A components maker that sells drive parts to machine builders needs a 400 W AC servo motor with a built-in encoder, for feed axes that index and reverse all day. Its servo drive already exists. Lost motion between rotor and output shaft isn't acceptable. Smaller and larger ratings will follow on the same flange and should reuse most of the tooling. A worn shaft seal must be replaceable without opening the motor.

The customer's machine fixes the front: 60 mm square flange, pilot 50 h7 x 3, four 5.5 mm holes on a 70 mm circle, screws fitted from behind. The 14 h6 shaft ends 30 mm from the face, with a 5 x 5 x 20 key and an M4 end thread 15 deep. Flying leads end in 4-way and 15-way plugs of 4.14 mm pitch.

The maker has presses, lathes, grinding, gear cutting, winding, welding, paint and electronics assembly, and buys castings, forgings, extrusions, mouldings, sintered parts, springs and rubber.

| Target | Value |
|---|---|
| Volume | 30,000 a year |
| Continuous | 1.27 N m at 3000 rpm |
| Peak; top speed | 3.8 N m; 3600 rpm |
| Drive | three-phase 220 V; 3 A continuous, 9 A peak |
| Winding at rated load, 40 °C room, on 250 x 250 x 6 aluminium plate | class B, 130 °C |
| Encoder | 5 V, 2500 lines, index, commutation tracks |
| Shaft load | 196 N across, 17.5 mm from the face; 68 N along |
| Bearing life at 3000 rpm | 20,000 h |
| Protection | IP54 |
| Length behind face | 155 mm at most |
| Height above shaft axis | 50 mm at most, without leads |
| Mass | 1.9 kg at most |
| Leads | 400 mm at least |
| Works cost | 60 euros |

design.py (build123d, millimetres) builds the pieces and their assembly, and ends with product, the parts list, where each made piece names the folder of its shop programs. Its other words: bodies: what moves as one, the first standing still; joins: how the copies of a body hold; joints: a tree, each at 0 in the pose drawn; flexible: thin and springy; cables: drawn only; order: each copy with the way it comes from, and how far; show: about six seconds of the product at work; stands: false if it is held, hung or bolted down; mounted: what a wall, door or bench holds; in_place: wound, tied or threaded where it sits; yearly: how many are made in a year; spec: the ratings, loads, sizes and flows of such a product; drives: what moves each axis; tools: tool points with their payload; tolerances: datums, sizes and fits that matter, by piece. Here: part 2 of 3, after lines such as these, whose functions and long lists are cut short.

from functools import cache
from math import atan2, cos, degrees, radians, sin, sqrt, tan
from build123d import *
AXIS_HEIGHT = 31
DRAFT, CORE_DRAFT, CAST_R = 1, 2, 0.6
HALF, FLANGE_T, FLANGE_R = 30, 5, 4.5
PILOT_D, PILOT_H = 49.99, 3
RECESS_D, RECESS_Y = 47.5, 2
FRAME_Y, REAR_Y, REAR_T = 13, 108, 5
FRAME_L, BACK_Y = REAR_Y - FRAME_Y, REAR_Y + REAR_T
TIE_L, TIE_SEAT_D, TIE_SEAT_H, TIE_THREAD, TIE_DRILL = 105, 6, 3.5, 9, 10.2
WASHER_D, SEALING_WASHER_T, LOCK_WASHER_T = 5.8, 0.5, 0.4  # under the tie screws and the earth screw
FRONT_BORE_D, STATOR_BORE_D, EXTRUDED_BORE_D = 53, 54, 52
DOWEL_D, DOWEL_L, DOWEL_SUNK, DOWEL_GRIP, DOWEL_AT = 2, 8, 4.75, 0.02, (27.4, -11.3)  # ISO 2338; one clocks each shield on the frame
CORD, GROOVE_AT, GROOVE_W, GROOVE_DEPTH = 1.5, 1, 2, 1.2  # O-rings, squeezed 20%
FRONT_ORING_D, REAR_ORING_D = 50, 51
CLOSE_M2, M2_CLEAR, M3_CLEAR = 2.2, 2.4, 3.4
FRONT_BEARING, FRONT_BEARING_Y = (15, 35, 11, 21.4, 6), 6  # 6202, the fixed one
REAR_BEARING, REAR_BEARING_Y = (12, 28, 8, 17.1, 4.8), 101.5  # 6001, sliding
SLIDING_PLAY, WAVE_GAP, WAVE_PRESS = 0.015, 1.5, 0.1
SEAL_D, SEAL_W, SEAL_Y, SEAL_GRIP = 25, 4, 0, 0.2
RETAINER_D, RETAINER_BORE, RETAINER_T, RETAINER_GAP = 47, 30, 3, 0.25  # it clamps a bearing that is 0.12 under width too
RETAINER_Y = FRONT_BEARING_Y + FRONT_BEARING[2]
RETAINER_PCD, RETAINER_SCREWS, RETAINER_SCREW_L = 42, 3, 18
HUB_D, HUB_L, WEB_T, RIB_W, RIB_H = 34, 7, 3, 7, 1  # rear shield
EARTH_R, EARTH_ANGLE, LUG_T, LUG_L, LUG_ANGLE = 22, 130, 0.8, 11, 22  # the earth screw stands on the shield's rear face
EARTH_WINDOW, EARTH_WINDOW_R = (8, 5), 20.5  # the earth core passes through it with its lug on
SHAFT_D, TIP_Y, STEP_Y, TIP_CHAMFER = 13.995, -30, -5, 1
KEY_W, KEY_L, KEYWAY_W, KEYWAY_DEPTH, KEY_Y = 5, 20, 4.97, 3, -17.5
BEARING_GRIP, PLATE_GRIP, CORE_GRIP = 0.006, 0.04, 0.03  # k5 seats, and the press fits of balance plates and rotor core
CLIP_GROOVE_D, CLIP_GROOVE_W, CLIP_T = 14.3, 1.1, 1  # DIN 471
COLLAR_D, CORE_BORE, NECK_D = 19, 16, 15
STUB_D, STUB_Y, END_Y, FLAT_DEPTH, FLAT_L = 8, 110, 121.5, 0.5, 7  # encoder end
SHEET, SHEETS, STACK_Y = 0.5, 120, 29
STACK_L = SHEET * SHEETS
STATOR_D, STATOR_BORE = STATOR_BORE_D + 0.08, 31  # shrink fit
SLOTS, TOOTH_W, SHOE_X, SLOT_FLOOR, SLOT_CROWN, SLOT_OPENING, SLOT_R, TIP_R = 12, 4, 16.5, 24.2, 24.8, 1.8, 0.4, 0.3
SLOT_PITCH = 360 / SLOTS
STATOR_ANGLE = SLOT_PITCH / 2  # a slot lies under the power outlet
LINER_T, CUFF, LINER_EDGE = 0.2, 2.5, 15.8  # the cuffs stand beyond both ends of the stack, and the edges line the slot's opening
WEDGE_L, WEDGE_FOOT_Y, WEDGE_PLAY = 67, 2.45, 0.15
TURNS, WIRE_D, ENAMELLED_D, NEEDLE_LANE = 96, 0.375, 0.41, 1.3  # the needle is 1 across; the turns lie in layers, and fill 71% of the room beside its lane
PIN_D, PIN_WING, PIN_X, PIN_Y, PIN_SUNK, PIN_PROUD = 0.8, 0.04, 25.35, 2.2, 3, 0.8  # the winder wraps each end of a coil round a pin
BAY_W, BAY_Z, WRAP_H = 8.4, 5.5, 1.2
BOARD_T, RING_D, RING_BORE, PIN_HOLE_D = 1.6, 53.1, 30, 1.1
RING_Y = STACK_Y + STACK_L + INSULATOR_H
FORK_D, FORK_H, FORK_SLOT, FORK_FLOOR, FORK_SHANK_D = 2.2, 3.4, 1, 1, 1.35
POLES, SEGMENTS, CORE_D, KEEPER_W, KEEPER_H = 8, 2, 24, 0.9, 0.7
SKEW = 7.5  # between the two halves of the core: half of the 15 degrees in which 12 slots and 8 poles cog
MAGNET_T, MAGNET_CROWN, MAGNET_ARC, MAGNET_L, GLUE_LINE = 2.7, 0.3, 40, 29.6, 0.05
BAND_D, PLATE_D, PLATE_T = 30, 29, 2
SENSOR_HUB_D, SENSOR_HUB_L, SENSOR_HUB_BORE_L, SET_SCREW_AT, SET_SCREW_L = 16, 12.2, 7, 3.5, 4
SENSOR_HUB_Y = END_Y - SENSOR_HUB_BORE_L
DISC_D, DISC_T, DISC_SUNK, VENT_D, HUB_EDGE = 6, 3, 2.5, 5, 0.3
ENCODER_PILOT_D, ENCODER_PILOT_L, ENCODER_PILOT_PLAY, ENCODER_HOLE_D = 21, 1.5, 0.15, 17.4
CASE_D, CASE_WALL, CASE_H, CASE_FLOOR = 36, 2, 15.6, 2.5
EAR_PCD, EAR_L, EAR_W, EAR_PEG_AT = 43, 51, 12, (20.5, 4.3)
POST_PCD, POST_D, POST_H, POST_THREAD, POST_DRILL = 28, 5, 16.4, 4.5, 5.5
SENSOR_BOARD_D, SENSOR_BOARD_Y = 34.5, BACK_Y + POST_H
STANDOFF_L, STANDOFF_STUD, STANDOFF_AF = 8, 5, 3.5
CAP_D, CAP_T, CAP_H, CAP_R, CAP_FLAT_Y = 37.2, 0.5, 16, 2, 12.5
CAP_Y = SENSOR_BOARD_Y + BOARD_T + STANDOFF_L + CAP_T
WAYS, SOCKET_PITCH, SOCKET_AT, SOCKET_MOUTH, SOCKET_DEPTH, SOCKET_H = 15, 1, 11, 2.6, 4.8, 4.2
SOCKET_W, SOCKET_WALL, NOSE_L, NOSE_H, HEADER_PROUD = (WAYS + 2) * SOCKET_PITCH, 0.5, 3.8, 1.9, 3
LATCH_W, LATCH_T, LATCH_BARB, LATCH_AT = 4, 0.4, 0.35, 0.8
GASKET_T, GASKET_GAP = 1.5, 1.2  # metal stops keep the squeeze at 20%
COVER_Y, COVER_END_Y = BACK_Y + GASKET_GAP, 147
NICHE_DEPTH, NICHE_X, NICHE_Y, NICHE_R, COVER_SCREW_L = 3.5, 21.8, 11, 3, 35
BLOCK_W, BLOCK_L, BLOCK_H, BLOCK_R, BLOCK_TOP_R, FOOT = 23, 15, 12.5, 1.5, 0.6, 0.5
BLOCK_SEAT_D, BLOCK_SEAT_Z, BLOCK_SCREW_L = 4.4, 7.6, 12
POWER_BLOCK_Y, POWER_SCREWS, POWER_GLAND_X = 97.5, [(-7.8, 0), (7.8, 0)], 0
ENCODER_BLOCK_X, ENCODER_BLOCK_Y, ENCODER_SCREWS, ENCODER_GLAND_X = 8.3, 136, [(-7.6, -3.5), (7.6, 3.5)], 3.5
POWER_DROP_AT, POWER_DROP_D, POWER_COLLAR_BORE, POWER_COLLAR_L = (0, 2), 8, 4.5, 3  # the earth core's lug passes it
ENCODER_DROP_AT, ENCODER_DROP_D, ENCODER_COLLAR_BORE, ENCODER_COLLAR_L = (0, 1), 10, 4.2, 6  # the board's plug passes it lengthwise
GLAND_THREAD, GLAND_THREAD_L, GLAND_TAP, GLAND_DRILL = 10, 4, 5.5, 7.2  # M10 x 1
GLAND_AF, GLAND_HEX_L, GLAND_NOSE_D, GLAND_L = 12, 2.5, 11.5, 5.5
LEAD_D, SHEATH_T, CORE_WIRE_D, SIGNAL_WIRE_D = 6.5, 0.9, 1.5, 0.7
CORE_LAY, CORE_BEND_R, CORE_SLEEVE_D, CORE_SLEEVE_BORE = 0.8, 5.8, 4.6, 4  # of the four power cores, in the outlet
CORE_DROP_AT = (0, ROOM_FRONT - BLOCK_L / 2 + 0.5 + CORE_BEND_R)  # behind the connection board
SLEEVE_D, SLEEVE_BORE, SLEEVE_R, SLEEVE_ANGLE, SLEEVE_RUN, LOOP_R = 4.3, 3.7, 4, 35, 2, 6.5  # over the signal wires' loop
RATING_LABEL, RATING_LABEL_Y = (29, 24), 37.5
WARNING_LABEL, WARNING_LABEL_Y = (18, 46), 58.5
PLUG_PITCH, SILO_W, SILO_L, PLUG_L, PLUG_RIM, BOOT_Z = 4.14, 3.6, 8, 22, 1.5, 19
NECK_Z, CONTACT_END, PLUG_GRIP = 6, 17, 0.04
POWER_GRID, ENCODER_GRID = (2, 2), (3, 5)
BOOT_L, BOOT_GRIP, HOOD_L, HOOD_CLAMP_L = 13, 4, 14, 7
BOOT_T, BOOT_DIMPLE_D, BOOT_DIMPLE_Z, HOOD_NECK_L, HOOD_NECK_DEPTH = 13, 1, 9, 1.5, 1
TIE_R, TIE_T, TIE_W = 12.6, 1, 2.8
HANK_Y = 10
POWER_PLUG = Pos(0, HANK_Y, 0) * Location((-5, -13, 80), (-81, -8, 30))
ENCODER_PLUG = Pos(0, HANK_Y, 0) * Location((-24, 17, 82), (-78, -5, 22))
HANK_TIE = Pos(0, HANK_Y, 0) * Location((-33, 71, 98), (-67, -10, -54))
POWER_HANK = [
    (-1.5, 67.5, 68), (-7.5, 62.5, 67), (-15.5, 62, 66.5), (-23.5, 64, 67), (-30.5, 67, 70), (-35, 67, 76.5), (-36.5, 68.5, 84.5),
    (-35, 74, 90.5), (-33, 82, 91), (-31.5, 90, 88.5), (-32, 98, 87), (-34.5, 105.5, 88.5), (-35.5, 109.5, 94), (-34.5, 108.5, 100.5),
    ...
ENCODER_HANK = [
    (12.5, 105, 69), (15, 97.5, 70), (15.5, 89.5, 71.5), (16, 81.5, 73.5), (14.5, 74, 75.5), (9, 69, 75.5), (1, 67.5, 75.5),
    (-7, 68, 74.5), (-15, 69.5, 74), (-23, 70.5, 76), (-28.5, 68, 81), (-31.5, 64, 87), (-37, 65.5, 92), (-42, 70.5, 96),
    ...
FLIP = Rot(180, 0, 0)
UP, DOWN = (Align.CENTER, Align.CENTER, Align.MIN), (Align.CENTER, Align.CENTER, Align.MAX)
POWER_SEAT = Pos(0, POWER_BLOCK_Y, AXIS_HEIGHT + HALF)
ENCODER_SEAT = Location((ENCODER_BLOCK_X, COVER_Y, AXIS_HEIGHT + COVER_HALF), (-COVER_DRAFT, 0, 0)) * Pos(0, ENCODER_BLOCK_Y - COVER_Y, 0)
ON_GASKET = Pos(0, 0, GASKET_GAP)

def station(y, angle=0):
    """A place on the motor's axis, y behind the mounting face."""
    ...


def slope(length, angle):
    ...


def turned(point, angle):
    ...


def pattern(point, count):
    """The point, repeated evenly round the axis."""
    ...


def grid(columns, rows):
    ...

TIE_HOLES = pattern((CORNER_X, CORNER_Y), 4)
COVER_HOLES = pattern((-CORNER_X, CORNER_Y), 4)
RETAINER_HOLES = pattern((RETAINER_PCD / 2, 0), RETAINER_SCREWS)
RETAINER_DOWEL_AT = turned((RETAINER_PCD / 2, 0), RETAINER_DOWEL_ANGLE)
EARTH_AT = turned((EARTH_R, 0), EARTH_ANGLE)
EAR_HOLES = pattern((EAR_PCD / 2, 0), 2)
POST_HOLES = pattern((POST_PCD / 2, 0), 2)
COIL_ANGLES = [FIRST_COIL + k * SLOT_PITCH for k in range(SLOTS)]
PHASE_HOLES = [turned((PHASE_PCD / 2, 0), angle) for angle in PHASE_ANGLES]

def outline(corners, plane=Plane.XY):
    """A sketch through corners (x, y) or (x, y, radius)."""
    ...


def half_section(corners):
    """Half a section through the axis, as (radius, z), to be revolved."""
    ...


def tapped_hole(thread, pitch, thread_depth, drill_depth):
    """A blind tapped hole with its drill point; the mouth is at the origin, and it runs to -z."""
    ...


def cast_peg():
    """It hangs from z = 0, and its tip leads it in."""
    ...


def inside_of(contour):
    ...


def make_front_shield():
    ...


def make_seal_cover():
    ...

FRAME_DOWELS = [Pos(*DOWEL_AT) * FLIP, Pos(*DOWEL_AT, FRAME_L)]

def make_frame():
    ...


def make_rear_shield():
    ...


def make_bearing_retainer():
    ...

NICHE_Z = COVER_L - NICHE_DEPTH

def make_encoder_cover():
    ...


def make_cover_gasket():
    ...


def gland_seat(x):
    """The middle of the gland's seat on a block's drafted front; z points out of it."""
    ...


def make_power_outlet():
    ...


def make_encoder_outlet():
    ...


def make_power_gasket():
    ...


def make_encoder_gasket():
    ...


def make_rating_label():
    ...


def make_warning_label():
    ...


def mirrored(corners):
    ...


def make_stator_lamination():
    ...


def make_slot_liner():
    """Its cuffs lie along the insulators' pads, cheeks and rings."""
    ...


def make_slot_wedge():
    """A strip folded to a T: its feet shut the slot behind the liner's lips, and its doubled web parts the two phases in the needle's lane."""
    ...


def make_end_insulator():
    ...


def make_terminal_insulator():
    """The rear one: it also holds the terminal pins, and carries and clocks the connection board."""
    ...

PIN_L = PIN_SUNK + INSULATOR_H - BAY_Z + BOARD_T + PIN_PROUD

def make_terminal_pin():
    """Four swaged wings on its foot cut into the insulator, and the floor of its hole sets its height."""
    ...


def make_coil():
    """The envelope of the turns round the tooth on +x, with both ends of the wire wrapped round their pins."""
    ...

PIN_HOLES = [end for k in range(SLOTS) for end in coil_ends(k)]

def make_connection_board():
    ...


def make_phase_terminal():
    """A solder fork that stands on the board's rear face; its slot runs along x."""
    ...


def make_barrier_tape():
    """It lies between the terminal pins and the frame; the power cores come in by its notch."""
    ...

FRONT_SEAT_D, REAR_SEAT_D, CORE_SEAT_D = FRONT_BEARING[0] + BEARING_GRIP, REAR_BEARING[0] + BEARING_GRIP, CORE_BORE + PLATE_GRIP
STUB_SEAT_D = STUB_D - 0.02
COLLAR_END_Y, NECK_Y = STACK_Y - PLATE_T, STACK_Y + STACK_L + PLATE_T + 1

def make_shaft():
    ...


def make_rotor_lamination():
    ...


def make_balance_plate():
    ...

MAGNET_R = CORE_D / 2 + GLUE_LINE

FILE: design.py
def make_magnet():
    """Crowned: it is thinner at its edges."""
    def arc(edge, middle):
        return [turned((edge, 0), -MAGNET_ARC / 2), (middle, 0), turned((edge, 0), MAGNET_ARC / 2)]

    inner, outer = arc(MAGNET_R, MAGNET_R), arc(MAGNET_R + MAGNET_T - MAGNET_CROWN, MAGNET_R + MAGNET_T)
    with BuildPart() as magnet:
        with BuildSketch():
            with BuildLine():
                ThreePointArc(*inner)
                ThreePointArc(*outer)
                Line(inner[0], outer[0])
                Line(inner[-1], outer[-1])
            make_face()
        extrude(amount=MAGNET_L, dir=(0, 0, 1))
    return magnet.part


def make_magnet_band():
    with BuildPart() as band:
        Cylinder(BAND_D / 2, STACK_L, align=UP)
        Hole(MAGNET_R + MAGNET_T)
    return band.part


# ---------------------------------------------------------------- encoder

SET_SCREW_ANGLES = (0, 90)
DISC_SEAT_D = DISC_D + 0.06


def make_encoder_hub():
    with BuildPart() as hub:
        r, edge, floor = SENSOR_HUB_D / 2, HUB_EDGE, SENSOR_HUB_L - DISC_SUNK
        revolve(half_section([
            (STUB_D / 2 + edge, 0), (r - edge, 0), (r, edge), (r, SENSOR_HUB_L - edge), (r - edge, SENSOR_HUB_L),
            (DISC_SEAT_D / 2 + edge, SENSOR_HUB_L), (DISC_SEAT_D / 2, SENSOR_HUB_L - edge), (DISC_SEAT_D / 2, floor), (VENT_D / 2, floor),
            (VENT_D / 2, SENSOR_HUB_BORE_L), (STUB_D / 2, SENSOR_HUB_BORE_L), (STUB_D / 2, edge),
        ]))
        with Locations(*[Location((0, 0, SET_SCREW_AT), (0, 0, angle)) * Rot(0, 90, 0) for angle in SET_SCREW_ANGLES]):
            Cylinder(3 / 2, SENSOR_HUB_D, align=UP, mode=Mode.SUBTRACT)  # M3
    return hub.part


@cache
def encoder_housing_casting():
    """The die parts at the face that lies on the rear shield."""
    pilot, inner = (ENCODER_PILOT_D - ENCODER_PILOT_PLAY) / 2, CASE_D / 2 - CASE_WALL
    with BuildPart() as housing:
        with BuildSketch():
            RectangleRounded(EAR_L, EAR_W, 3)
        extrude(amount=CASE_FLOOR, taper=3)
        revolve(half_section([(0, -ENCODER_PILOT_L), (pilot - 0.4, -ENCODER_PILOT_L), (pilot - 0.05, 0.4 - ENCODER_PILOT_L), (pilot, 0), (CASE_D / 2, 0), (CASE_D / 2 - slope(CASE_H, DRAFT), CASE_H), (0, CASE_H)]))
        revolve(inside_of([(inner + 0.2, CASE_H), (inner - 0.4, CASE_FLOOR, 1), (ENCODER_HOLE_D / 2 + 0.3, CASE_FLOOR), (ENCODER_HOLE_D / 2, -ENCODER_PILOT_L)]), mode=Mode.SUBTRACT)
        with Locations(*[(x, y, CASE_FLOOR) for x, y in POST_HOLES]):
            Cone(POST_D / 2 + slope(POST_H - CASE_FLOOR, CORE_DRAFT), POST_D / 2, POST_H - CASE_FLOOR, align=UP)
        # webs tie the posts to the wall
        with BuildSketch(Plane.XY.offset(CASE_H)):
            with PolarLocations(POST_PCD / 2, 2):
                Rectangle(POST_D / 2, POST_D - 0.4, align=(Align.MIN, Align.CENTER))
        extrude(amount=CASE_FLOOR - CASE_H, taper=-CORE_DRAFT)
        # screw holes, and a peg that clocks it; the sensor's zero is stored through the board's test pads
        with Locations(*EAR_HOLES):
            Cone(M3_CLEAR / 2, M3_CLEAR / 2 + slope(CASE_FLOOR, 4), CASE_FLOOR, align=UP, mode=Mode.SUBTRACT)
        with Locations(EAR_PEG_AT):
            add(cast_peg())
    return housing.part


def make_encoder_housing():
    with BuildPart() as housing:
        add(encoder_housing_casting())
        with Locations(*[(x, y, POST_H) for x, y in POST_HOLES]):
            add(tapped_hole(2, 0.4, POST_THREAD, POST_DRILL), mode=Mode.SUBTRACT)
    return housing.part


def make_encoder_board():
    with BuildPart() as board:
        Cylinder(SENSOR_BOARD_D / 2, BOARD_T, align=UP)
        with Locations(*POST_HOLES):
            Hole(CLOSE_M2 / 2)
    return board.part


def make_encoder_cap():
    """A steel cup against stray fields; its top is at z = 0."""
    r = CAP_D / 2
    with BuildPart() as cap:
        revolve(half_section([(0, 0), (r, 0, CAP_R + CAP_T), (r, -CAP_H), (r - CAP_T, -CAP_H), (r - CAP_T, -CAP_T, CAP_R), (0, -CAP_T)]))
        with Locations(*POST_HOLES):
            Hole(M2_CLEAR / 2)
        # one side is trimmed away, so that the plug and its latch stand free
        split(bisect_by=Plane.ZX.offset(CAP_FLAT_Y), keep=Keep.BOTTOM)
    return cap.part


# ---------------------------------------------------------------- bought parts


def socket_screw(d, length):
    """ISO 4762."""
    head, key = {2: (3.8, 1.5), 3: (5.5, 2.5)}[d]
    with BuildPart() as screw:
        Cylinder(head / 2, d, align=UP)
        chamfer(screw.edges().sort_by(Axis.Z)[-1], d / 12)
        Cylinder(d / 2, length, align=DOWN)
        with BuildSketch(Plane.XY.offset(d)):
            RegularPolygon(key / 2, 6, major_radius=False)
        extrude(amount=-0.55 * d, mode=Mode.SUBTRACT)
    return screw.part


def pan_screw(d, length):
    """ISO 7045."""
    head, high = {2: (4, 1.6), 3: (5.6, 2.4)}[d]
    with BuildPart() as screw:
        Cylinder(head / 2, high, align=UP)
        fillet(screw.edges().sort_by(Axis.Z)[-1], 0.55 * high)
        Cylinder(d / 2, length, align=DOWN)
        with BuildSketch(Plane.XY.offset(high)):
            Rectangle(d, d / 4)
            Rectangle(d / 4, d)
        extrude(amount=-0.6 * high, mode=Mode.SUBTRACT)
    return screw.part


def washer(thickness):
    """For M3."""
    with BuildPart() as ring:
        Cylinder(WASHER_D / 2, thickness, align=UP)
        Hole(3.2 / 2)
    return ring.part


def make_dowel():
    with BuildPart() as dowel:
        Cylinder(DOWEL_D / 2, DOWEL_L, align=UP)
        chamfer(dowel.edges().filter_by(GeomType.CIRCLE), 0.2)
    return dowel.part


def make_set_screw():
    with BuildPart() as screw:
        Cylinder(3 / 2, SET_SCREW_L, align=DOWN)
        chamfer(screw.edges().sort_by(Axis.Z)[0], 0.36)
        with BuildSketch():
            RegularPolygon(0.75, 6, major_radius=False)
        extrude(amount=-1.2, mode=Mode.SUBTRACT)
    return screw.part


def inner_ring(bore, outside, width, shoulder, ball):
    with BuildPart() as ring:
        Cylinder(shoulder / 2, width, align=UP)
        Hole(bore / 2)
        with Locations((0, 0, width / 2)):
            Torus((bore + outside) / 4, ball / 2 + 0.03, mode=Mode.SUBTRACT)
    return ring.part


def outer_ring(bore, outside, width, shoulder, ball):
    """With its seals, and its row of balls, which runs in the inner ring's groove."""
    with BuildPart() as ring:
        Cylinder(outside / 2, width, align=UP)
        chamfer(ring.edges().filter_by(GeomType.CIRCLE), 0.3)
        Hole(shoulder / 2 + 0.3)
        with Locations((0, 0, width / 2)):
            Torus((bore + outside) / 4, ball / 2)
    return ring.part


def o_ring(bore):
    with BuildPart() as ring:
        Torus((bore + CORD) / 2, CORD / 2)
    return ring.part


def make_shaft_seal():
    """Lip and rubber jacket are drawn as they stand before shaft and bore press them."""
    r, lip = (SEAL_D + SEAL_GRIP) / 2, FRONT_BEARING[0] / 2 - 0.15
    with BuildPart() as seal:
        revolve(half_section([(lip + 0.4, 0), (r, 0), (r, SEAL_W - 0.4), (r - 0.4, SEAL_W), (r - 1.2, SEAL_W), (r - 1.2, 1.2), (lip + 1.7, 1.2), (lip + 1.7, 3.4), (lip + 0.7, 3.4), (lip, 2.6), (lip + 0.8, 1)]))
    return seal.part


def make_circlip():
    """DIN 471, for a 15 mm shaft."""
    with BuildPart() as clip:
        with BuildSketch():
            with Locations((-0.5, 0)):
                Circle(CLIP_GROOVE_D / 2 + 1.7)
            with Locations((8.7, -2.3), (8.7, 2.3)):
                Circle(1.7)
                Circle(0.85, mode=Mode.SUBTRACT)
            Circle(CLIP_GROOVE_D / 2, mode=Mode.SUBTRACT)
            Rectangle(COLLAR_D, 1.4, align=(Align.MIN, Align.CENTER), mode=Mode.SUBTRACT)
        extrude(amount=CLIP_T)
    return clip.part


def make_wave_washer():
    """Three waves, drawn a little into the bearing and the pocket's floor, which they press apart."""
    inner, outer, thick, waves, steps = 11, 13.7, 0.3, 3, 36
    rise = (WAVE_GAP + 2 * WAVE_PRESS - thick) / 2

    def rim(r):
        return Edge.make_spline([Vector(*turned((r, 0), 360 * k / steps), rise * (1 + cos(radians(360 * waves * k / steps))) - WAVE_PRESS) for k in range(steps)], periodic=True)

    with BuildPart() as washer:
        add(Solid.extrude(Face.make_surface_from_curves(rim(inner), rim(outer)), (0, 0, thick)))
    return washer.part


def make_key():
    with BuildPart() as key:
        with BuildSketch(Plane.YZ):
            SlotOverall(KEY_L, KEY_W, rotation=90)
        extrude(amount=KEY_W)
        chamfer(key.faces().filter_by(Axis.X).edges(), 0.25)
    return key.part


def make_encoder_magnet():
    with BuildPart() as magnet:
        Cylinder(DISC_D / 2, DISC_T, align=UP)
        chamfer(magnet.edges().filter_by(GeomType.CIRCLE), 0.15)
    return magnet.part


def make_standoff():
    with BuildPart() as standoff:
        with BuildSketch():
            RegularPolygon(STANDOFF_AF / 2, 6, major_radius=False)
        extrude(amount=STANDOFF_L)
        Cylinder(2 / 2, STANDOFF_STUD, align=DOWN)
        with Locations((0, 0, STANDOFF_L)):
            Hole(2 / 2, STANDOFF_STUD)
    return standoff.part


BACK = (Align.CENTER, Align.MAX, Align.MIN)
NOSE_W, SOCKET_ROOF = SOCKET_W - 1.6, SOCKET_H - SOCKET_WALL


def make_board_socket():
    """Its mouth is at y = 0 and faces +y; a rib keys the plug, whose latch catches in a window of the roof."""
    with BuildPart() as socket:
        Box(SOCKET_W, SOCKET_DEPTH, SOCKET_H, align=BACK)
        with Locations((0, 0, SOCKET_WALL)):
            Box(NOSE_W, NOSE_L, NOSE_H, align=BACK, mode=Mode.SUBTRACT)
            Box(LATCH_W + 0.2, NOSE_L, SOCKET_ROOF - SOCKET_WALL, align=BACK, mode=Mode.SUBTRACT)
        with Locations((0, -LATCH_AT, SOCKET_ROOF)):
            Box(LATCH_W + 0.2, 1.5, SOCKET_WALL, align=BACK, mode=Mode.SUBTRACT)
        with Locations((WAYS / 2, 0, SOCKET_WALL)):
            Box(0.6, SOCKET_DEPTH, 0.5, align=BACK)
    return socket.part


def make_board_plug():
    deck, top, catch = SOCKET_WALL + NOSE_H, SOCKET_ROOF - 0.02, -LATCH_AT - 0.05
    with BuildPart() as plug:
        with Locations((0, HEADER_PROUD, 0.1)):
            Box(SOCKET_W - 1, HEADER_PROUD, deck - 0.1, align=BACK)
        with Locations((0, 0, SOCKET_WALL)):
            Box(NOSE_W, NOSE_L, NOSE_H, align=BACK)
        with Locations((WAYS / 2, 0, SOCKET_WALL)):
            Box(0.7, SOCKET_DEPTH, 0.55, align=BACK, mode=Mode.SUBTRACT)
        # latch, with its barb and thumb pad
        latch = [
            (-NOSE_L, deck), (LATCH_T - NOSE_L, deck), (LATCH_T - NOSE_L, top - LATCH_T), (HEADER_PROUD, top - LATCH_T), (HEADER_PROUD, SOCKET_H), (1, SOCKET_H), (1, top),
            (catch, top), (catch, SOCKET_ROOF + LATCH_BARB), (catch - 1, top), (-NOSE_L, top),
        ]
        extrude(outline(latch, Plane.YZ), LATCH_W / 2, both=True)
        with BuildSketch(Plane.XZ.offset(-HEADER_PROUD)):
            with Locations((0, SOCKET_WALL + NOSE_H / 2)):
                with GridLocations(SOCKET_PITCH, 0, WAYS, 1):
                    Rectangle(SIGNAL_WIRE_D, 1)
        extrude(amount=HEADER_PROUD / 2, mode=Mode.SUBTRACT)
    return plug.part


LUG_BARREL_D = 3


def make_earth_lug():
    with BuildPart() as lug:
        with BuildSketch():
            Circle(5.5 / 2)
            Rectangle(LUG_L - 2, 2, align=(Align.MIN, Align.CENTER))
            Circle(3.2 / 2, mode=Mode.SUBTRACT)
        extrude(amount=LUG_T)
        with BuildSketch(Plane.YZ.offset(LUG_L)):
            with Locations((0, LUG_BARREL_D / 2 + 0.1)):
                Circle(LUG_BARREL_D / 2)
                Circle(CORE_WIRE_D / 2, mode=Mode.SUBTRACT)
        extrude(amount=-5)
    return lug.part


def make_cable_gland():
    with BuildPart() as gland:
        with BuildSketch() as flats:
            RegularPolygon(GLAND_AF / 2, 6, major_radius=False)
            fillet(flats.vertices(), 3)
        extrude(amount=GLAND_HEX_L)
        chamfer(gland.faces().sort_by(Axis.Z)[-1].edges(), 0.4)
        revolve(half_section([(0, GLAND_HEX_L), (GLAND_NOSE_D / 2 - 0.8, GLAND_HEX_L), (GLAND_NOSE_D / 2, GLAND_HEX_L + 0.6), (GLAND_NOSE_D / 2, GLAND_L, 1.2), (0, GLAND_L)]))
        Cylinder(GLAND_THREAD / 2, GLAND_THREAD_L, align=DOWN)
        Hole(LEAD_D / 2)
    return gland.part


def plug_size(ways):
    return [count * PLUG_PITCH + PLUG_RIM for count in ways]


def plug_housing(ways, latch_side):
    """The mating face is at z = 0, and the lead leaves to +z."""
    width, height = plug_size(ways)
    with BuildPart() as plug:
        with BuildSketch():
            with Locations(*grid(*ways)):
                RectangleRounded(SILO_W, SILO_W, 0.6)
        extrude(amount=SILO_L)
        with Locations((0, 0, SILO_L)):
            Box(width, height, PLUG_L - SILO_L, align=UP)
        # rocking latch with its hook and thumb pad
        latch = [(0, 8.5), (1.2, 8.5), (1.2, 4.5), (0.2, 4.5), (1.2, 2), (2.4, 2), (2.4, 11), (3.6, 13), (3.6, 15.5), (2.3, 15.5), (1.2, 10.5), (0, 10.5)]
        extrude(outline([(latch_side * (width / 2 + x), z) for x, z in latch], Plane.XZ), 2.4, both=True)
        with Locations(*grid(*ways)):
            Hole(1.7 / 2)
            Cylinder(2.6 / 2, NECK_Z, align=UP, mode=Mode.SUBTRACT)
        with Locations(*[(x, y, NECK_Z + 1) for x, y in grid(*ways)]):
            Cylinder(2.8 / 2, PLUG_L, align=UP, mode=Mode.SUBTRACT)
    return plug.part


def crimp_contact(wire_d):
    """Its lances spring out in front of the cavity's neck, and its barrel is closed round the wire."""
    bore, barrel = wire_d / 2, wire_d / 2 + 0.35
    with BuildPart() as contact:
        revolve(half_section([
            (0, 1.5), (0.5, 2), (0.5, NECK_Z - 2), (1.15, NECK_Z), (0.8, NECK_Z), (0.8, NECK_Z + 1), (1.2, NECK_Z + 1), (1.2, CONTACT_END - 6),
            (barrel, CONTACT_END - 5), (barrel, CONTACT_END), (bore, CONTACT_END), (bore, CONTACT_END - 4), (0, CONTACT_END - 4),
        ]))
    return contact.part


def make_power_boot():
    width, height = plug_size(POWER_GRID)
    with BuildPart() as boot:
        extrude(outline(mirrored([(0, -7.5, 0.5), (BOOT_L - 5, -7.5, 4), (BOOT_L, -4.6, 1)]), Plane.ZX), BOOT_T / 2, both=True)
        chamfer(boot.faces().filter_by(Axis.Y).edges(), 0.4)
        # a dimple in each flat side
        with Locations(*[Location((0, side * BOOT_T / 2, BOOT_DIMPLE_Z), (-90 * side, 0, 0)) for side in (1, -1)]):
            Hole(BOOT_DIMPLE_D / 2, 0.4)
        Box(width - PLUG_GRIP, height - PLUG_GRIP, PLUG_L - BOOT_Z, align=UP, mode=Mode.SUBTRACT)
        Box(width - 2, height - 2, BOOT_L - BOOT_GRIP, align=UP, mode=Mode.SUBTRACT)
        Hole(LEAD_D / 2)
    return boot.part


def make_encoder_hood():
    width, height = plug_size(ENCODER_GRID)
    with BuildPart() as hood:
        extrude(outline(mirrored([(0, -8.8, 0.5), (HOOD_L - 6, -8.8, 3), (HOOD_L, -7)]), Plane.ZX), height / 2 + 1.8, both=True)
        with Locations((0, 0, HOOD_L)):
            Box(width, height + 1.6 - 2 * HOOD_NECK_DEPTH, HOOD_NECK_L, align=UP)
        # the cable clamp stands on a neck
        with Locations((0, 0, HOOD_L + HOOD_NECK_L)):
            Box(width, height + 1.6, HOOD_CLAMP_L - HOOD_NECK_L, align=UP)
        fillet(hood.edges(Select.LAST).filter_by(Axis.X).group_by(Axis.Z)[0].sort_by_distance((0, 0, 0))[-2:], 0.8)
        Box(width - PLUG_GRIP, height - PLUG_GRIP, PLUG_L - BOOT_Z, align=UP, mode=Mode.SUBTRACT)
        Box(width - 2, height - 2, HOOD_L, align=UP, mode=Mode.SUBTRACT)
        Hole(LEAD_D / 2)
        # seam between its two shells
        with Locations((0, height / 2 + 1.8, 0), (0, -height / 2 - 1.8, 0)):
            Box(0.3, 0.6, HOOD_L, align=UP, mode=Mode.SUBTRACT)
    return hood.part


def make_cable_tie():
    with BuildPart() as tie:
        Cylinder(TIE_R + TIE_T, TIE_W)
        with BuildSketch():
            with Locations((TIE_R + 2.3, 0)):
                RectangleRounded(4.6, 6.5, 1.2)
        extrude(amount=TIE_W / 2 + 1, both=True)
        with Locations((TIE_R + 5.5, 0)):
            Box(4, TIE_T, TIE_W)
        Hole(TIE_R)
    return tie.part


# ---------------------------------------------------------------- places

POWER_GLAND = POWER_SEAT * ON_GASKET * gland_seat(POWER_GLAND_X)
ENCODER_GLAND = ENCODER_SEAT * ON_GASKET * gland_seat(ENCODER_GLAND_X)
EARTH_LUG = station(BACK_Y) * Location(EARTH_AT, LUG_ANGLE)
BOARD_SOCKET = station(SENSOR_BOARD_Y + BOARD_T) * Pos(0, SOCKET_AT + SOCKET_MOUTH, 0)
SHEET_YS = [STACK_Y + k * SHEET for k in range(SHEETS)]
# The rear half of the rotor core is turned over, and its magnets with it; each row of magnets lies against its balance plate
ROTOR_SHEET_PLACES = [station(y) if k < SHEETS / SEGMENTS else station(y + SHEET) * FLIP for k, y in enumerate(SHEET_YS)]
MAGNET_ROWS = [station(STACK_Y + GLUE_LINE), station(STACK_Y + STACK_L - GLUE_LINE) * FLIP]
MAGNET_PLACES = [row * Rot(0, 0, 360 * k / POLES + SKEW / 2) for row in MAGNET_ROWS for k in range(POLES)]
DOWELS = [*[station(FRAME_Y) * place for place in FRAME_DOWELS], station(RETAINER_Y - RETAINER_GAP) * Pos(*RETAINER_DOWEL_AT)]
# Where U, V, W and earth lie in the power lead; each phase runs from the gasket's collar in one arc into its fork
CORE_LAYS = [(-CORE_LAY, -CORE_LAY), (CORE_LAY, CORE_LAY), (CORE_LAY, -CORE_LAY), (-CORE_LAY, CORE_LAY)]
FORK_ANGLES = [2 * degrees(atan2(x + lay[0], HALF - POWER_COLLAR_L - y)) - 90 for (x, y), lay in zip(PHASE_HOLES, CORE_LAYS)]
FORKS = [station(RING_Y + BOARD_T) * Location(point, angle) for point, angle in zip(PHASE_HOLES, FORK_ANGLES)]


def lead_way(gland, hank, boot, boot_l, grip):
    """Points and directions of a lead, from the inner end of its gland through the hank into the grip of its boot."""
    start, leave = (gland * Pos(0, 0, z) for z in (-GLAND_THREAD_L, GLAND_L))
    enter, end = (boot * Pos(0, 0, z) for z in (boot_l, boot_l - grip))
    points = [leave.position, *[Vector(x, y + HANK_Y, z) for x, y, z in hank], enter.position]
    ways = [((b - a).normalized() + (c - b).normalized()).normalized() for a, b, c in zip(points, points[1:], points[2:])]
    return [start.position, *points, end.position], [*[leave.z_axis.direction] * 2, *ways, *[-enter.z_axis.direction] * 2]


POWER_WAY = lead_way(POWER_GLAND, POWER_HANK, POWER_PLUG * Pos(0, 0, BOOT_Z), BOOT_L, BOOT_GRIP)
ENCODER_WAY = lead_way(ENCODER_GLAND, ENCODER_HANK, ENCODER_PLUG * Pos(0, 0, BOOT_Z), HOOD_L + HOOD_CLAMP_L, HOOD_CLAMP_L)


def sheath(points, ways):
    """Straight in gland and boot; between them, two tangent arcs from each point to the next."""
    with BuildPart() as cable:
        with BuildLine() as path:
            Line(*points[:2])
            for a, b, u, v in zip(points[1:], points[2:-1], ways[1:], ways[2:]):
                chord, both, bend = b - a, u + v, 2 * (1 - u.dot(v))
                reach = chord.dot(chord) / (chord.dot(both) + sqrt(chord.dot(both) ** 2 + bend * chord.dot(chord)))
                joint = (a + b + (u - v) * reach) / 2
                TangentArc(a, joint, tangent=u)
                TangentArc(b, joint, tangent=-v)
            Line(*points[-2:])
        with BuildSketch(Plane(points[0], z_dir=ways[0])):
            Circle(LEAD_D / 2)
            Circle(LEAD_D / 2 - SHEATH_T, mode=Mode.SUBTRACT)
        sweep(path=path.line)
    return cable.part


CORE_BEND_Z = GASKET_GAP + BLOCK_H / 2 - CORE_BEND_R
CORE_BEND = POWER_SEAT * Pos(*CORE_DROP_AT) * Pos(0, -CORE_BEND_R, CORE_BEND_Z)


def make_core_sleeve():
    """A quarter turn from the end of the sheath, then down through the gasket's collar."""
    with BuildPart() as sleeve:
        with BuildLine(Plane.YZ) as path:
            CenterArc((0, 0), CORE_BEND_R, 90, -90)
            Line((CORE_BEND_R, 0), (CORE_BEND_R, -CORE_BEND_Z - POWER_COLLAR_L))
        with BuildSketch(Plane.XZ):
            with Locations((0, CORE_BEND_R)):
                Circle(CORE_SLEEVE_D / 2)
                Circle(CORE_SLEEVE_BORE / 2, mode=Mode.SUBTRACT)
        sweep(path=path.line)
    return sleeve.part


SLEEVE_SEAT = ENCODER_SEAT * Location(ENCODER_DROP_AT, SLEEVE_ANGLE - 90)


@cache
def sleeve_path():
    """Down through the gasket's collar, a quarter turn forward, and round in front of the board's plug."""
    level, run = -ENCODER_COLLAR_L - SLEEVE_R, SLEEVE_R + SLEEVE_RUN
    with BuildLine() as path:
        down = Line((0, 0, GASKET_T), (0, 0, -ENCODER_COLLAR_L))
        bend = TangentArc(down @ 1, (SLEEVE_R, 0, level), tangent=(0, 0, -1))
        ahead = Line(bend @ 1, (run, 0, level))
        TangentArc(ahead @ 1, Vector(run, -LOOP_R, level) + Vector(*turned((0, LOOP_R), -90 - SLEEVE_ANGLE)), tangent=(1, 0, 0))
    return path.wire()


def make_signal_sleeve():
    with BuildPart() as sleeve:
        with BuildSketch(Plane.XY.offset(GASKET_T)):
            Circle(SLEEVE_D / 2)
            Circle(SLEEVE_BORE / 2, mode=Mode.SUBTRACT)
        sweep(path=sleeve_path())
    return sleeve.part


def each(y, points):
    return [station(y) * Pos(*point) for point in points]


if __name__ == "__main__":
    stator_lamination, rotor_lamination, liner, wedge, coil = make_stator_lamination(), make_rotor_lamination(), make_slot_liner(), make_slot_wedge(), make_coil()
    pin, fork, dowel, contact, signal_contact = make_terminal_pin(), make_phase_terminal(), make_dowel(), crimp_contact(CORE_WIRE_D), crimp_contact(SIGNAL_WIRE_D)
    magnet, plate, gland, set_screw, standoff = make_magnet(), make_balance_plate(), make_cable_gland(), make_set_screw(), make_standoff()
    retainer_screw, tie_screw, cover_screw = pan_screw(2, RETAINER_SCREW_L), socket_screw(3, TIE_L), socket_screw(3, COVER_SCREW_L)
    outlet_screw, encoder_screw, cap_screw, sealing_washer = socket_screw(2, BLOCK_SCREW_L), socket_screw(3, 8), pan_screw(2, 4), washer(SEALING_WASHER_T)
    assembly = Compound(children=[
        station(FRAME_Y) * make_frame(),  # Frame-1
        station(0) * make_front_shield(),  # Front shield-1
        station(REAR_Y) * make_rear_shield(),  # Rear shield-1
        *[place * Pos(0, 0, -DOWEL_SUNK) * dowel for place in DOWELS],  # Dowel
        *[place * sealing_washer for place in each(BACK_Y - TIE_SEAT_H, TIE_HOLES)],  # Sealing washer
        *[place * tie_screw for place in each(BACK_Y - TIE_SEAT_H + SEALING_WASHER_T, TIE_HOLES)],  # Tie screw
        station(FRAME_Y + GROOVE_AT + GROOVE_W / 2) * o_ring(FRONT_ORING_D),  # Front O-ring-1
        station(REAR_Y - GROOVE_AT - GROOVE_W / 2) * o_ring(REAR_ORING_D),  # Rear O-ring-1
        station(0) * make_seal_cover(),  # Seal cover-1
        station(SEAL_Y) * make_shaft_seal(),  # Shaft seal-1
        station(FRONT_BEARING_Y) * outer_ring(*FRONT_BEARING),  # Front bearing outer ring-1
        station(FRONT_BEARING_Y) * inner_ring(*FRONT_BEARING),  # Front bearing inner ring-1
        station(REAR_BEARING_Y) * outer_ring(*REAR_BEARING),  # Rear bearing outer ring-1
        station(REAR_BEARING_Y) * inner_ring(*REAR_BEARING),  # Rear bearing inner ring-1
        station(RETAINER_Y) * make_bearing_retainer(),  # Bearing retainer-1
        *[place * FLIP * retainer_screw for place in each(RECESS_Y, RETAINER_HOLES)],  # Retainer screw
        station(REAR_BEARING_Y + REAR_BEARING[2]) * make_wave_washer(),  # Wave washer-1
        *[station(y, STATOR_ANGLE) * stator_lamination for y in SHEET_YS],  # Stator lamination
        *[station(STACK_Y - CUFF, angle + SLOT_PITCH / 2) * liner for angle in COIL_ANGLES],  # Slot liner

        *[station(STACK_Y + (STACK_L - WEDGE_L) / 2, angle + SLOT_PITCH / 2) * wedge for angle in COIL_ANGLES],  # Slot wedge
        station(STACK_Y, STATOR_ANGLE) * FLIP * make_end_insulator(),  # End insulator-1
        station(STACK_Y + STACK_L, STATOR_ANGLE) * make_terminal_insulator(),  # Terminal insulator-1
        *[place * pin for place in each(STACK_Y + STACK_L + BAY_Z - PIN_SUNK, PIN_HOLES)],  # Terminal pin
        *[station(STACK_Y + STACK_L / 2, angle) * coil for angle in COIL_ANGLES],  # Stator coil
        station(RING_Y) * make_connection_board(),  # Connection board-1
        *[place * fork for place in FORKS],  # Phase terminal
        station(STACK_Y + STACK_L) * make_barrier_tape(),  # Barrier tape-1
        EARTH_LUG * make_earth_lug(),  # Earth lug-1
        EARTH_LUG * Pos(0, 0, LUG_T) * washer(LOCK_WASHER_T),  # Lock washer-1
        EARTH_LUG * Pos(0, 0, LUG_T + LOCK_WASHER_T) * pan_screw(3, 6),  # Earth screw-1
        station(0) * make_shaft(),  # Shaft-1
        station(KEY_Y) * Pos(SHAFT_D / 2 - KEYWAY_DEPTH, 0, 0) * make_key(),  # Key-1
        station(FRONT_BEARING_Y - CLIP_T) * make_circlip(),  # Circlip-1
        *[station(y) * plate for y in (COLLAR_END_Y, STACK_Y + STACK_L)],  # Balance plate
        *[place * rotor_lamination for place in ROTOR_SHEET_PLACES],  # Rotor lamination
        *[place * magnet for place in MAGNET_PLACES],  # Rotor magnet
        station(STACK_Y) * make_magnet_band(),  # Magnet band-1
        station(SENSOR_HUB_Y) * make_encoder_hub(),  # Encoder hub-1
        *[station(SENSOR_HUB_Y + SET_SCREW_AT, angle) * Location((tip + SET_SCREW_L, 0, 0), (0, 90, 0)) * set_screw for angle, tip in zip(SET_SCREW_ANGLES, (STUB_D / 2 - FLAT_DEPTH, STUB_SEAT_D / 2))],  # Set screw
        station(SENSOR_HUB_Y + SENSOR_HUB_L - DISC_SUNK) * make_encoder_magnet(),  # Encoder magnet-1
        station(BACK_Y) * make_encoder_housing(),  # Encoder housing-1
        *[place * encoder_screw for place in each(BACK_Y + CASE_FLOOR, EAR_HOLES)],  # Encoder screw
        station(SENSOR_BOARD_Y) * make_encoder_board(),  # Encoder board-1
        BOARD_SOCKET * make_board_socket(),  # Board socket-1
        BOARD_SOCKET * make_board_plug(),  # Board plug-1
        *[place * standoff for place in each(SENSOR_BOARD_Y + BOARD_T, POST_HOLES)],  # Standoff
        station(CAP_Y) * make_encoder_cap(),  # Encoder cap-1
        *[place * cap_screw for place in each(CAP_Y, POST_HOLES)],  # Cap screw
        station(BACK_Y) * make_cover_gasket(),  # Cover gasket-1
        station(COVER_Y) * make_encoder_cover(),  # Encoder cover-1
        *[place * cover_screw for place in each(COVER_Y + NICHE_Z, COVER_HOLES)],  # Cover screw
        POWER_SEAT * make_power_gasket(),  # Power gasket-1
        POWER_SEAT * ON_GASKET * make_power_outlet(),  # Power outlet-1
        ENCODER_SEAT * make_encoder_gasket(),  # Encoder gasket-1
        ENCODER_SEAT * ON_GASKET * make_encoder_outlet(),  # Encoder outlet-1
        *[seat * ON_GASKET * Pos(x, y, BLOCK_SEAT_Z) * outlet_screw for seat, screws in ((POWER_SEAT, POWER_SCREWS), (ENCODER_SEAT, ENCODER_SCREWS)) for x, y in screws],  # Outlet screw
        *[place * gland for place in (POWER_GLAND, ENCODER_GLAND)],  # Cable gland
        POWER_PLUG * plug_housing(POWER_GRID, 1),  # Power plug-1
        POWER_PLUG * Pos(0, 0, BOOT_Z) * make_power_boot(),  # Power boot-1
        ENCODER_PLUG * plug_housing(ENCODER_GRID, -1),  # Encoder plug-1
        ENCODER_PLUG * Pos(0, 0, BOOT_Z) * make_encoder_hood(),  # Encoder hood-1
        *[POWER_PLUG * Pos(*way) * contact for way in grid(*POWER_GRID)],  # Crimp contact
        *[ENCODER_PLUG * Pos(*way) * signal_contact for way in grid(*ENCODER_GRID)],  # Signal contact
        sheath(*POWER_WAY),  # Power lead-1
        sheath(*ENCODER_WAY),  # Encoder lead-1
        CORE_BEND * make_core_sleeve(),  # Core sleeve-1
        SLEEVE_SEAT * make_signal_sleeve(),  # Signal sleeve-1
        HANK_TIE * make_cable_tie(),  # Cable tie-1
        Pos(0, RATING_LABEL_Y, AXIS_HEIGHT + HALF) * make_rating_label(),  # Rating label-1
        Location((HALF, WARNING_LABEL_Y, AXIS_HEIGHT), (0, 90, 0)) * make_warning_label(),  # Warning label-1
    ])


# ---------------------------------------------------------------- wiring


def at(place, point=(0, 0, 0)):
    return [round(v, 3) for v in (place * Pos(*point)).position]


def way(place, direction):
    return [round(v, 4) for v in ((place * Pos(*direction)).position - place.position).normalized()]


def through(place, point, direction):
    return ["stator", at(place, point), way(place, direction)]


def wire(d, colour, *points):
    return {"d": d, "finish": f"{colour} plastic", "through": list(points)}


def in_sheath(gland, lay, points, ways):
    """A core's way through its sheath from the boot to the gland, where it lies at lay = (x, y)."""
    route, offset = [], (gland * Pos(*lay)).position - gland.position
    for point, direction in zip(points, ways):
        offset = (offset - direction * offset.dot(direction)).normalized() * offset.length
        route.append(through(Pos(point + offset), (0, 0, 0), tuple(-direction)))
    return route[::-1]


def from_contact(plug, x, y):
    return [through(plug, (x, y, z), (0, 0, 1)) for z in (CONTACT_END - 4, PLUG_L)]


def power_cores():
    """From the plug's contacts: U, V and W into their forks, and earth straight back through the rear shield's window to its lug. None has slack."""
    collar = POWER_SEAT * Pos(*CORE_DROP_AT, -POWER_COLLAR_L)
    ends = [[through(fork, (0, 0, FORK_FLOOR + CORE_WIRE_D / 2), (1, 0, 0))] for fork in FORKS]
    ends.append([*[through(station(y), (CORE_LAY, EARTH_WINDOW_R + 1, 0), (0, 0, 1)) for y in (REAR_Y - RIB_H, BACK_Y - WEB_T)], through(EARTH_LUG, (LUG_L, 0, LUG_BARREL_D / 2 + 0.1), (-1, 0, 0))])
    return [
        wire(CORE_WIRE_D, colour, *from_contact(POWER_PLUG, *contact), *in_sheath(POWER_GLAND, (x, y), *POWER_WAY),
             *[through(CORE_BEND * Rot(-angle, 0, 0), (x, 0, CORE_BEND_R + y), (0, 1, 0)) for angle in (45, 90)], through(collar, (x, y, 0), (0, 0, -1)), *end)
        for colour, contact, (x, y), end in zip(("red", "blue", "white", "green"), grid(*POWER_GRID), CORE_LAYS, ends)
    ]


def signal_wires():
    """From the plug's contacts to the board's plug: shield, 5 V, 0 V and six pairs.
    Their sleeved loop lets the cover stand 22 mm off for that plug, and is too short to reach the cover's gasket."""
    colours = ["grey", "red", "black", *[colour for pair in ("blue", "green", "yellow", "brown", "orange", "white") for colour in (pair, pair)]]
    path, lays = sleeve_path().moved(SLEEVE_SEAT), sorted(pattern((0.65, 0), 5) + pattern((1.4, 0), WAYS - 5))
    steps = [k / 8 for k in range(8, -1, -1)]
    wires = []
    for k, (colour, contact, (x, y)) in enumerate(zip(colours, grid(*ENCODER_GRID), lays)):
        pin_x, pin_z = (WAYS // 2 - k) * SOCKET_PITCH, SOCKET_WALL + NOSE_H / 2
        loop = in_sheath(path.location_at(1), (x, y), [path @ t for t in steps], [-(path % t) for t in steps])
        wires.append(wire(
            SIGNAL_WIRE_D, colour, *from_contact(ENCODER_PLUG, *contact), *in_sheath(ENCODER_GLAND, (x, y), *ENCODER_WAY), *loop,
            through(BOARD_SOCKET, (pin_x, HEADER_PROUD + 3, pin_z - 3), (0, 0, 1)), through(BOARD_SOCKET, (pin_x, HEADER_PROUD, pin_z), (0, -1, 0))))
    return wires


# ---------------------------------------------------------------- product


def copies(name, count, first=1):
    return [f"{name}-{k}" for k in range(first, first + count)]


def put(names, direction, travel):
    return {"put": [names] if isinstance(names, str) else names, "from": list(direction), "travel": travel}


def stack(names):
    return [{"put": names[:1]}, *[put(name, REAR, 3) for name in names[1:]]]


def made(folder, material, finish, **more):
    return {"folder": folder, "material": material, "finish": finish, **more}


FRONT, REAR, TOP = (0, -1, 0), (0, 1, 0), (0, 0, 1)
STATOR_SHEETS, ROTOR_SHEETS = copies("Stator lamination", SHEETS), copies("Rotor lamination", SHEETS)
COILS, LINERS, MAGNETS = copies("Stator coil", SLOTS), copies("Slot liner", SLOTS), copies("Rotor magnet", POLES * SEGMENTS)
WEDGES, PINS, TERMINALS, INSULATORS = copies("Slot wedge", SLOTS), copies("Terminal pin", 2 * SLOTS), copies("Phase terminal", 3), ["End insulator-1", "Terminal insulator-1"]
FRONT_HALF, REAR_HALF = ROTOR_SHEETS[: SHEETS // SEGMENTS], ROTOR_SHEETS[SHEETS // SEGMENTS :]
POWER_CONTACTS, ENCODER_CONTACTS = copies("Crimp contact", 4), copies("Signal contact", WAYS)
RED = "#d62a25 paint"

product = {
    "name": "AC servo motor, 60 mm flange, 400 W, with encoder",
    "yearly": 30000,
    "pieces": {
        "Frame": made("frame", "aluminium 6063-T6", "black paint"),
        "Front shield": made("front_shield", "aluminium A380", "aluminium", inside="black paint"),  # painted black but for its turned face and pilot
        "Seal cover": made("seal_cover", "aluminium A380", "black paint"),
        "Rear shield": made("rear_shield", "aluminium A380", "black paint"),
        "Bearing retainer": made("bearing_retainer", "steel DC01", "zinc steel"),
        "Stator lamination": made("stator_lamination", "electrical steel M400-50A", "steel"),
        "End insulator": made("end_insulator", "PA6-GF30 V0", "white plastic"),
        "Terminal insulator": made("terminal_insulator", "PA6-GF30 V0", "white plastic"),
        "Connection board": made("connection_board", "FR4", "green plastic"),
        "Shaft": made("shaft", "steel C45", "steel"),
        "Rotor lamination": made("rotor_lamination", "electrical steel M400-50A", "steel"),
        "Balance plate": made("balance_plate", "brass C260", "brass"),
        "Encoder hub": made("encoder_hub", "brass C360", "brass"),
        "Encoder housing": made("encoder_housing", "aluminium A380", "aluminium"),
        "Encoder board": made("encoder_board", "FR4", "green plastic"),
        "Encoder cap": made("encoder_cap", "steel DC01", "zinc steel"),
        "Encoder cover": made("encoder_cover", "aluminium A380", RED),
        "Cover gasket": made("cover_gasket", "rubber NBR", "black rubber"),
        "Power outlet": made("power_outlet", "aluminium A380", RED),
        "Encoder outlet": made("encoder_outlet", "aluminium A380", RED),
        "Power gasket": made("power_gasket", "silicone", "#c8241f plastic"),
        "Encoder gasket": made("encoder_gasket", "silicone", "#c8241f plastic"),
        "Rating label": made("rating_label", "PET", "#b4b6b4 plastic"),
        "Warning label": made("warning_label", "PET", "white plastic"),
        # a coil is drawn as the envelope of its turns
        "Stator coil": {"bought": f"enamelled copper winding wire {WIRE_D} mm, class F, {TURNS} turns wound on the tooth, 220 V 1.13 A", "material": "copper", "finish": "copper", "grams": 14.1},
        "Slot liner": {"bought": "aramid and polyester slot insulation 0.2 mm, class F, creased from the roll", "material": "PET", "finish": "white plastic", "grams": 0.35},
        "Slot wedge": {"bought": "aramid and polyester slot wedge with phase separator 0.2 mm, class F, folded from the roll", "material": "PET", "finish": "#e8dcb0 plastic", "grams": 0.3},
        "Barrier tape": {"bought": "adhesive aramid and polyester insulating tape 0.25 mm, class F, 5 kV", "material": "PET", "finish": "#d9a441 plastic", "grams": 0.6},
        "Terminal pin": {"bought": f"bobbin terminal pin {PIN_D} x {PIN_L:.1f}, star-swaged, tinned, pointed, 5 A", "material": "phosphor bronze", "finish": "tin", "grams": 0.03},
        "Phase terminal": {"bought": "forked solder terminal for a 1.6 hole, tinned, 10 A", "material": "brass", "finish": "tin", "grams": 0.1},
        "Rotor magnet": {"bought": f"NdFeB arc magnet N42SH, R14.75 x R12.05 x {MAGNET_L}, {MAGNET_ARC} degrees, crowned {MAGNET_CROWN}, nickel-plated", "material": "NdFeB", "finish": "nickel", "grams": 5.3},
        "Magnet band": {"bought": "resin-impregnated glass banding tape 0.25 mm", "material": "glass fibre", "finish": "#c9b26b plastic", "grams": 2.4},
        # both bearings are sealed and greased for life; each row of balls is drawn as one ring
        "Front bearing outer ring": {"bought": "BEARING 6202"},
        "Front bearing inner ring": {"bought": "BEARING 6202"},
        "Rear bearing outer ring": {"bought": "BEARING 6001"},
        "Rear bearing inner ring": {"bought": "BEARING 6001"},
        "Shaft seal": {"bought": "radial shaft seal 15 x 25 x 4, NBR", "material": "rubber NBR", "finish": "black rubber", "grams": 2},
        "Front O-ring": {"bought": f"ORING {FRONT_ORING_D}x{CORD}", "material": "rubber NBR"},
        "Rear O-ring": {"bought": f"ORING {REAR_ORING_D}x{CORD}", "material": "rubber NBR"},
        "Circlip": {"bought": "circlip DIN 471 15 x 1", "material": "spring steel", "finish": "blackened steel", "grams": 0.7, "flexible": True},
        "Wave washer": {"bought": "bearing preload wave washer 22 x 27.4 x 0.3, 40 N at 1.5 mm", "material": "spring steel", "finish": "blackened steel", "grams": 0.5, "flexible": True},
        "Key": {"bought": "parallel key DIN 6885 A 5 x 5 x 20", "material": "steel C45", "finish": "steel", "grams": 3.7},
        "Tie screw": {"bought": f"motor through bolt M3 x {TIE_L}, socket head, grade 8.8", "material": "steel", "finish": "blackened steel", "grams": 6.3, "threads": [
            {"male": True, "d": 3, "pitch": 0.5, "from": [0, 0, 18 - TIE_L], "to": [0, 0, -TIE_L]}]},
        "Sealing washer": {"bought": f"soft copper sealing washer 3.2 x {WASHER_D} x {SEALING_WASHER_T}", "material": "copper", "finish": "copper", "grams": 0.1},
        "Lock washer": {"bought": "serrated lock washer DIN 6798 A for M3", "material": "spring steel", "finish": "zinc steel", "grams": 0.06},  # drawn flat
        "Dowel": {"bought": f"ISO2338 {DOWEL_D}x{DOWEL_L}"},
        "Cover screw": {"bought": f"ISO4762 M3x{COVER_SCREW_L}"},
        "Encoder screw": {"bought": "ISO4762 M3x8"},
        "Outlet screw": {"bought": f"ISO4762 M2x{BLOCK_SCREW_L}"},
        "Retainer screw": {"bought": f"ISO7045 M2x{RETAINER_SCREW_L}"},
        "Cap screw": {"bought": "ISO7045 M2x4"},
        "Earth screw": {"bought": "ISO7045 M3x6"},
        "Set screw": {"bought": f"ISO4026 M3x{SET_SCREW_L}"},
        "Encoder magnet": {"bought": f"NdFeB disc magnet N35SH, {DISC_D} x {DISC_T}, diametrically magnetised, 150 C, nickel-plated", "material": "NdFeB", "finish": "nickel", "grams": 0.6},
        "Standoff": {"bought": "hexagon standoff M2 x 8, male-female", "material": "brass", "finish": "brass", "grams": 0.7, "threads": [
            {"male": True, "d": 2, "pitch": 0.4, "from": [0, 0, 0], "to": [0, 0, -STANDOFF_STUD]},
            {"male": False, "d": 2, "pitch": 0.4, "from": [0, 0, STANDOFF_L], "to": [0, 0, STANDOFF_L - STANDOFF_STUD]}]},
        "Board socket": {"bought": "latching wire-to-board socket, pitch 1, 15 ways, 50 V 1 A, 125 C", "material": "PPS", "finish": "#e6dfc8 plastic", "grams": 0.4},
        "Board plug": {"bought": "latching wire-to-board plug with contacts for 28 AWG, pitch 1, 15 ways, 50 V 1 A, 125 C", "material": "PBT", "finish": "white plastic", "grams": 0.3},
        "Earth lug": {"bought": "crimp ring terminal M3 for 0.5 mm2, tinned copper", "material": "copper", "finish": "tin", "grams": 0.5},
        "Cable gland": {"bought": "low cable gland M10 x 1 with seal and clamp, for 6.5 mm cable, IP65", "material": "PA6", "finish": "#e03426 plastic", "grams": 1, "threads": [
            {"male": True, "d": GLAND_THREAD, "pitch": 1, "from": [0, 0, 0], "to": [0, 0, -GLAND_THREAD_L]}]},
        "Power plug": {"bought": "Mini-Universal MATE-N-LOK plug 172167-1, 4 ways, 600 V 9 A", "material": "PA6", "finish": "#ece6d8 plastic", "grams": 1.6},
        "Encoder plug": {"bought": "Mini-Universal MATE-N-LOK plug 172171-1, 15 ways", "material": "PA6", "finish": "#ece6d8 plastic", "grams": 5},
        "Crimp contact": {"bought": "Mini-Universal MATE-N-LOK crimp pin for 22 to 18 AWG, 9 A", "material": "brass", "finish": "tin", "grams": 0.15},
        "Signal contact": {"bought": "Mini-Universal MATE-N-LOK crimp pin for 30 to 26 AWG", "material": "brass", "finish": "tin", "grams": 0.12},
        "Power boot": {"bought": "strain relief boot for the 4-way plug", "material": "PVC", "finish": "#2e2d2a plastic", "grams": 2},
        "Encoder hood": {"bought": "strain relief hood with cable clamp for the 15-way plug", "material": "PA6", "finish": "black plastic", "grams": 6},
        "Core sleeve": {"bought": f"silicone-coated glass sleeving, bore {CORE_SLEEVE_BORE}, 2.5 kV, 200 C", "material": "silicone", "finish": "white plastic", "grams": 0.1},
        "Signal sleeve": {"bought": f"silicone-coated glass sleeving, bore {SLEEVE_BORE}, 200 C", "material": "silicone", "finish": "white plastic", "grams": 0.2},
        # the leads are drawn as their sheaths; their cores are under cables
        # a power core is a 0.95 conductor in 0.27 of ETFE
        "Power lead": {"bought": "motor cable 4 x 0.5 mm2 (20 AWG), ETFE cores 1.5 across, 600 V, 200 C, TPE sheath for 125 C, 6.5 across, 450 long", "material": "TPE", "finish": "#232321 plastic", "grams": 26},
        "Encoder lead": {"bought": "shielded encoder cable 7 x 2 x 28 AWG, ETFE cores 0.7 across, 150 C, TPE sheath for 125 C, 6.5 across, 500 long", "material": "TPE", "finish": "#232321 plastic", "grams": 27},
        "Cable tie": {"bought": "nylon cable tie 2.8 x 100", "material": "PA6", "finish": "#e4e2d8 plastic", "grams": 0.4, "flexible": True},
    },
    "bodies": {
        "stator": ["Frame-1"],
        "rotor": ["Shaft-1", "Key-1", "Circlip-1", "Front bearing inner ring-1", "Rear bearing inner ring-1", *copies("Balance plate", 2), *ROTOR_SHEETS, *MAGNETS, "Magnet band-1",
                  "Encoder hub-1", *copies("Set screw", 2), "Encoder magnet-1"],
    },
    "joins": [
        # every screw but the earth screw is set with a compound that locks and seals its thread
        # the stacks are bonded by their laminations' varnish
        *[[a, b, "glue"] for sheets in (STATOR_SHEETS, FRONT_HALF, REAR_HALF) for a, b in zip(sheets, sheets[1:])],
        # the stator is shrunk into the heated frame, with retaining compound
        *[[sheet, "Frame-1", "press"] for sheet in STATOR_SHEETS],
        # the rotor core's fit centres it and carries the reversing torque without play; its tab keys it, and the balance plates hold it lengthwise
        *[[name, "Shaft-1", "press"] for name in (*ROTOR_SHEETS, *copies("Balance plate", 2), "Front bearing inner ring-1", "Rear bearing inner ring-1", "Key-1")],
        # the impregnating varnish sets the winding
        ["End insulator-1", STATOR_SHEETS[0], "glue"], ["Terminal insulator-1", STATOR_SHEETS[-1], "glue"],
        *[[liner, other, "glue"] for others in (COILS, WEDGES) for liner, other in zip(LINERS, others)],
        *[[coil, insulator, "glue"] for coil in COILS for insulator in INSULATORS],
        ["Barrier tape-1", "Terminal insulator-1", "glue"],
        *[[pin, "Terminal insulator-1", "press"] for pin in PINS],
        *[[pin, COILS[k // 2], "solder"] for k, pin in enumerate(PINS)],
        *[[name, "Connection board-1", "solder"] for name in (*PINS, *TERMINALS)],
        ["Dowel-1", "Frame-1", "press"], ["Dowel-2", "Frame-1", "press"], ["Dowel-3", "Front shield-1", "press"],
        # each magnet is bedded in epoxy on sixty laminations, between their keepers; only its joins to plate and band are listed
        *[[magnet, f"Balance plate-{k // POLES + 1}", "glue"] for k, magnet in enumerate(MAGNETS)],
        *[["Magnet band-1", magnet, "glue"] for magnet in MAGNETS],
        ["Shaft seal-1", "Seal cover-1", "press"],
        ["Seal cover-1", "Front shield-1", "glue"],  # a flange sealant, which closes the joint round the screw holes; the screws hold it
        ["Encoder magnet-1", "Encoder hub-1", "glue"],
        ["Board socket-1", "Encoder board-1", "solder"], ["Board plug-1", "Board socket-1", "snap"],
        ["Power boot-1", "Power plug-1", "press"], ["Encoder hood-1", "Encoder plug-1", "press"],  # the hood's two shells latch over the plug
        ["Core sleeve-1", "Power gasket-1", "press"], ["Signal sleeve-1", "Encoder gasket-1", "press"],
        *[[contact, "Power plug-1", "snap"] for contact in POWER_CONTACTS],
        *[[contact, "Encoder plug-1", "snap"] for contact in ENCODER_CONTACTS],
        ["Power lead-1", "Cable gland-1", "clamp"], ["Encoder lead-1", "Cable gland-2", "clamp"],
        ["Power boot-1", "Power lead-1", "press"], ["Encoder hood-1", "Encoder lead-1", "clamp"],
        ["Cable tie-1", "Power lead-1", "tie"], ["Cable tie-1", "Encoder lead-1", "tie"],
        ["Rating label-1", "Frame-1", "glue"], ["Warning label-1", "Frame-1", "glue"],
    ],
    "tolerances": {
        # both lamination dies are made near the loose end of their bands, and wear toward the tight end
        "Stator lamination": {"features": [{"at": [0, STATOR_D / 2, SHEET / 2], "size": [-0.01, 0.07]}]},
        "Rotor lamination": {"features": [{"at": [0, (CORE_SEAT_D - CORE_GRIP) / 2, SHEET / 2], "size": [-0.045, 0.01]}]},
        "Frame": {"features": [{"at": [STATOR_BORE_D / 2, 0, FRAME_L / 2], "size": "H7"}]},
        # pilot 50 h7 and shaft end 14 h6, both drawn at the middle of their bands
        "Front shield": {"features": [{"at": [0, 0, -PILOT_H / 2], "d": PILOT_D, "size": [-0.015, 0.01], "position": 0.05}]},
        "Shaft": {"features": [{"at": [0, 0, KEY_Y], "d": SHAFT_D, "size": [-0.006, 0.005], "position": 0.02}]},
    },
    "joints": [{"name": "shaft", "type": "hinge", "on": "stator", "moves": "rotor", "at": [0, 0, AXIS_HEIGHT], "axis": [0, 1, 0]}],
    # two paths of 2 x 96 turns a phase, 2.23 ohms, give 0.63 N m/A with the skew: 1.27 N m at 2.1 A (2.25 A when hot), 3.8 N m at 6.5 A;
    "drives": [{"joint": "shaft", "by": ["Stator coil-1", "Rotor magnet-1"], "rated": 1.27, "peak": 3.8, "speed": 21600, "brake": False}],
    "tools": [{"on": "Shaft-1", "at": [0, KEY_Y, AXIS_HEIGHT], "payload_kg": 20}],  # 196 N across the shaft
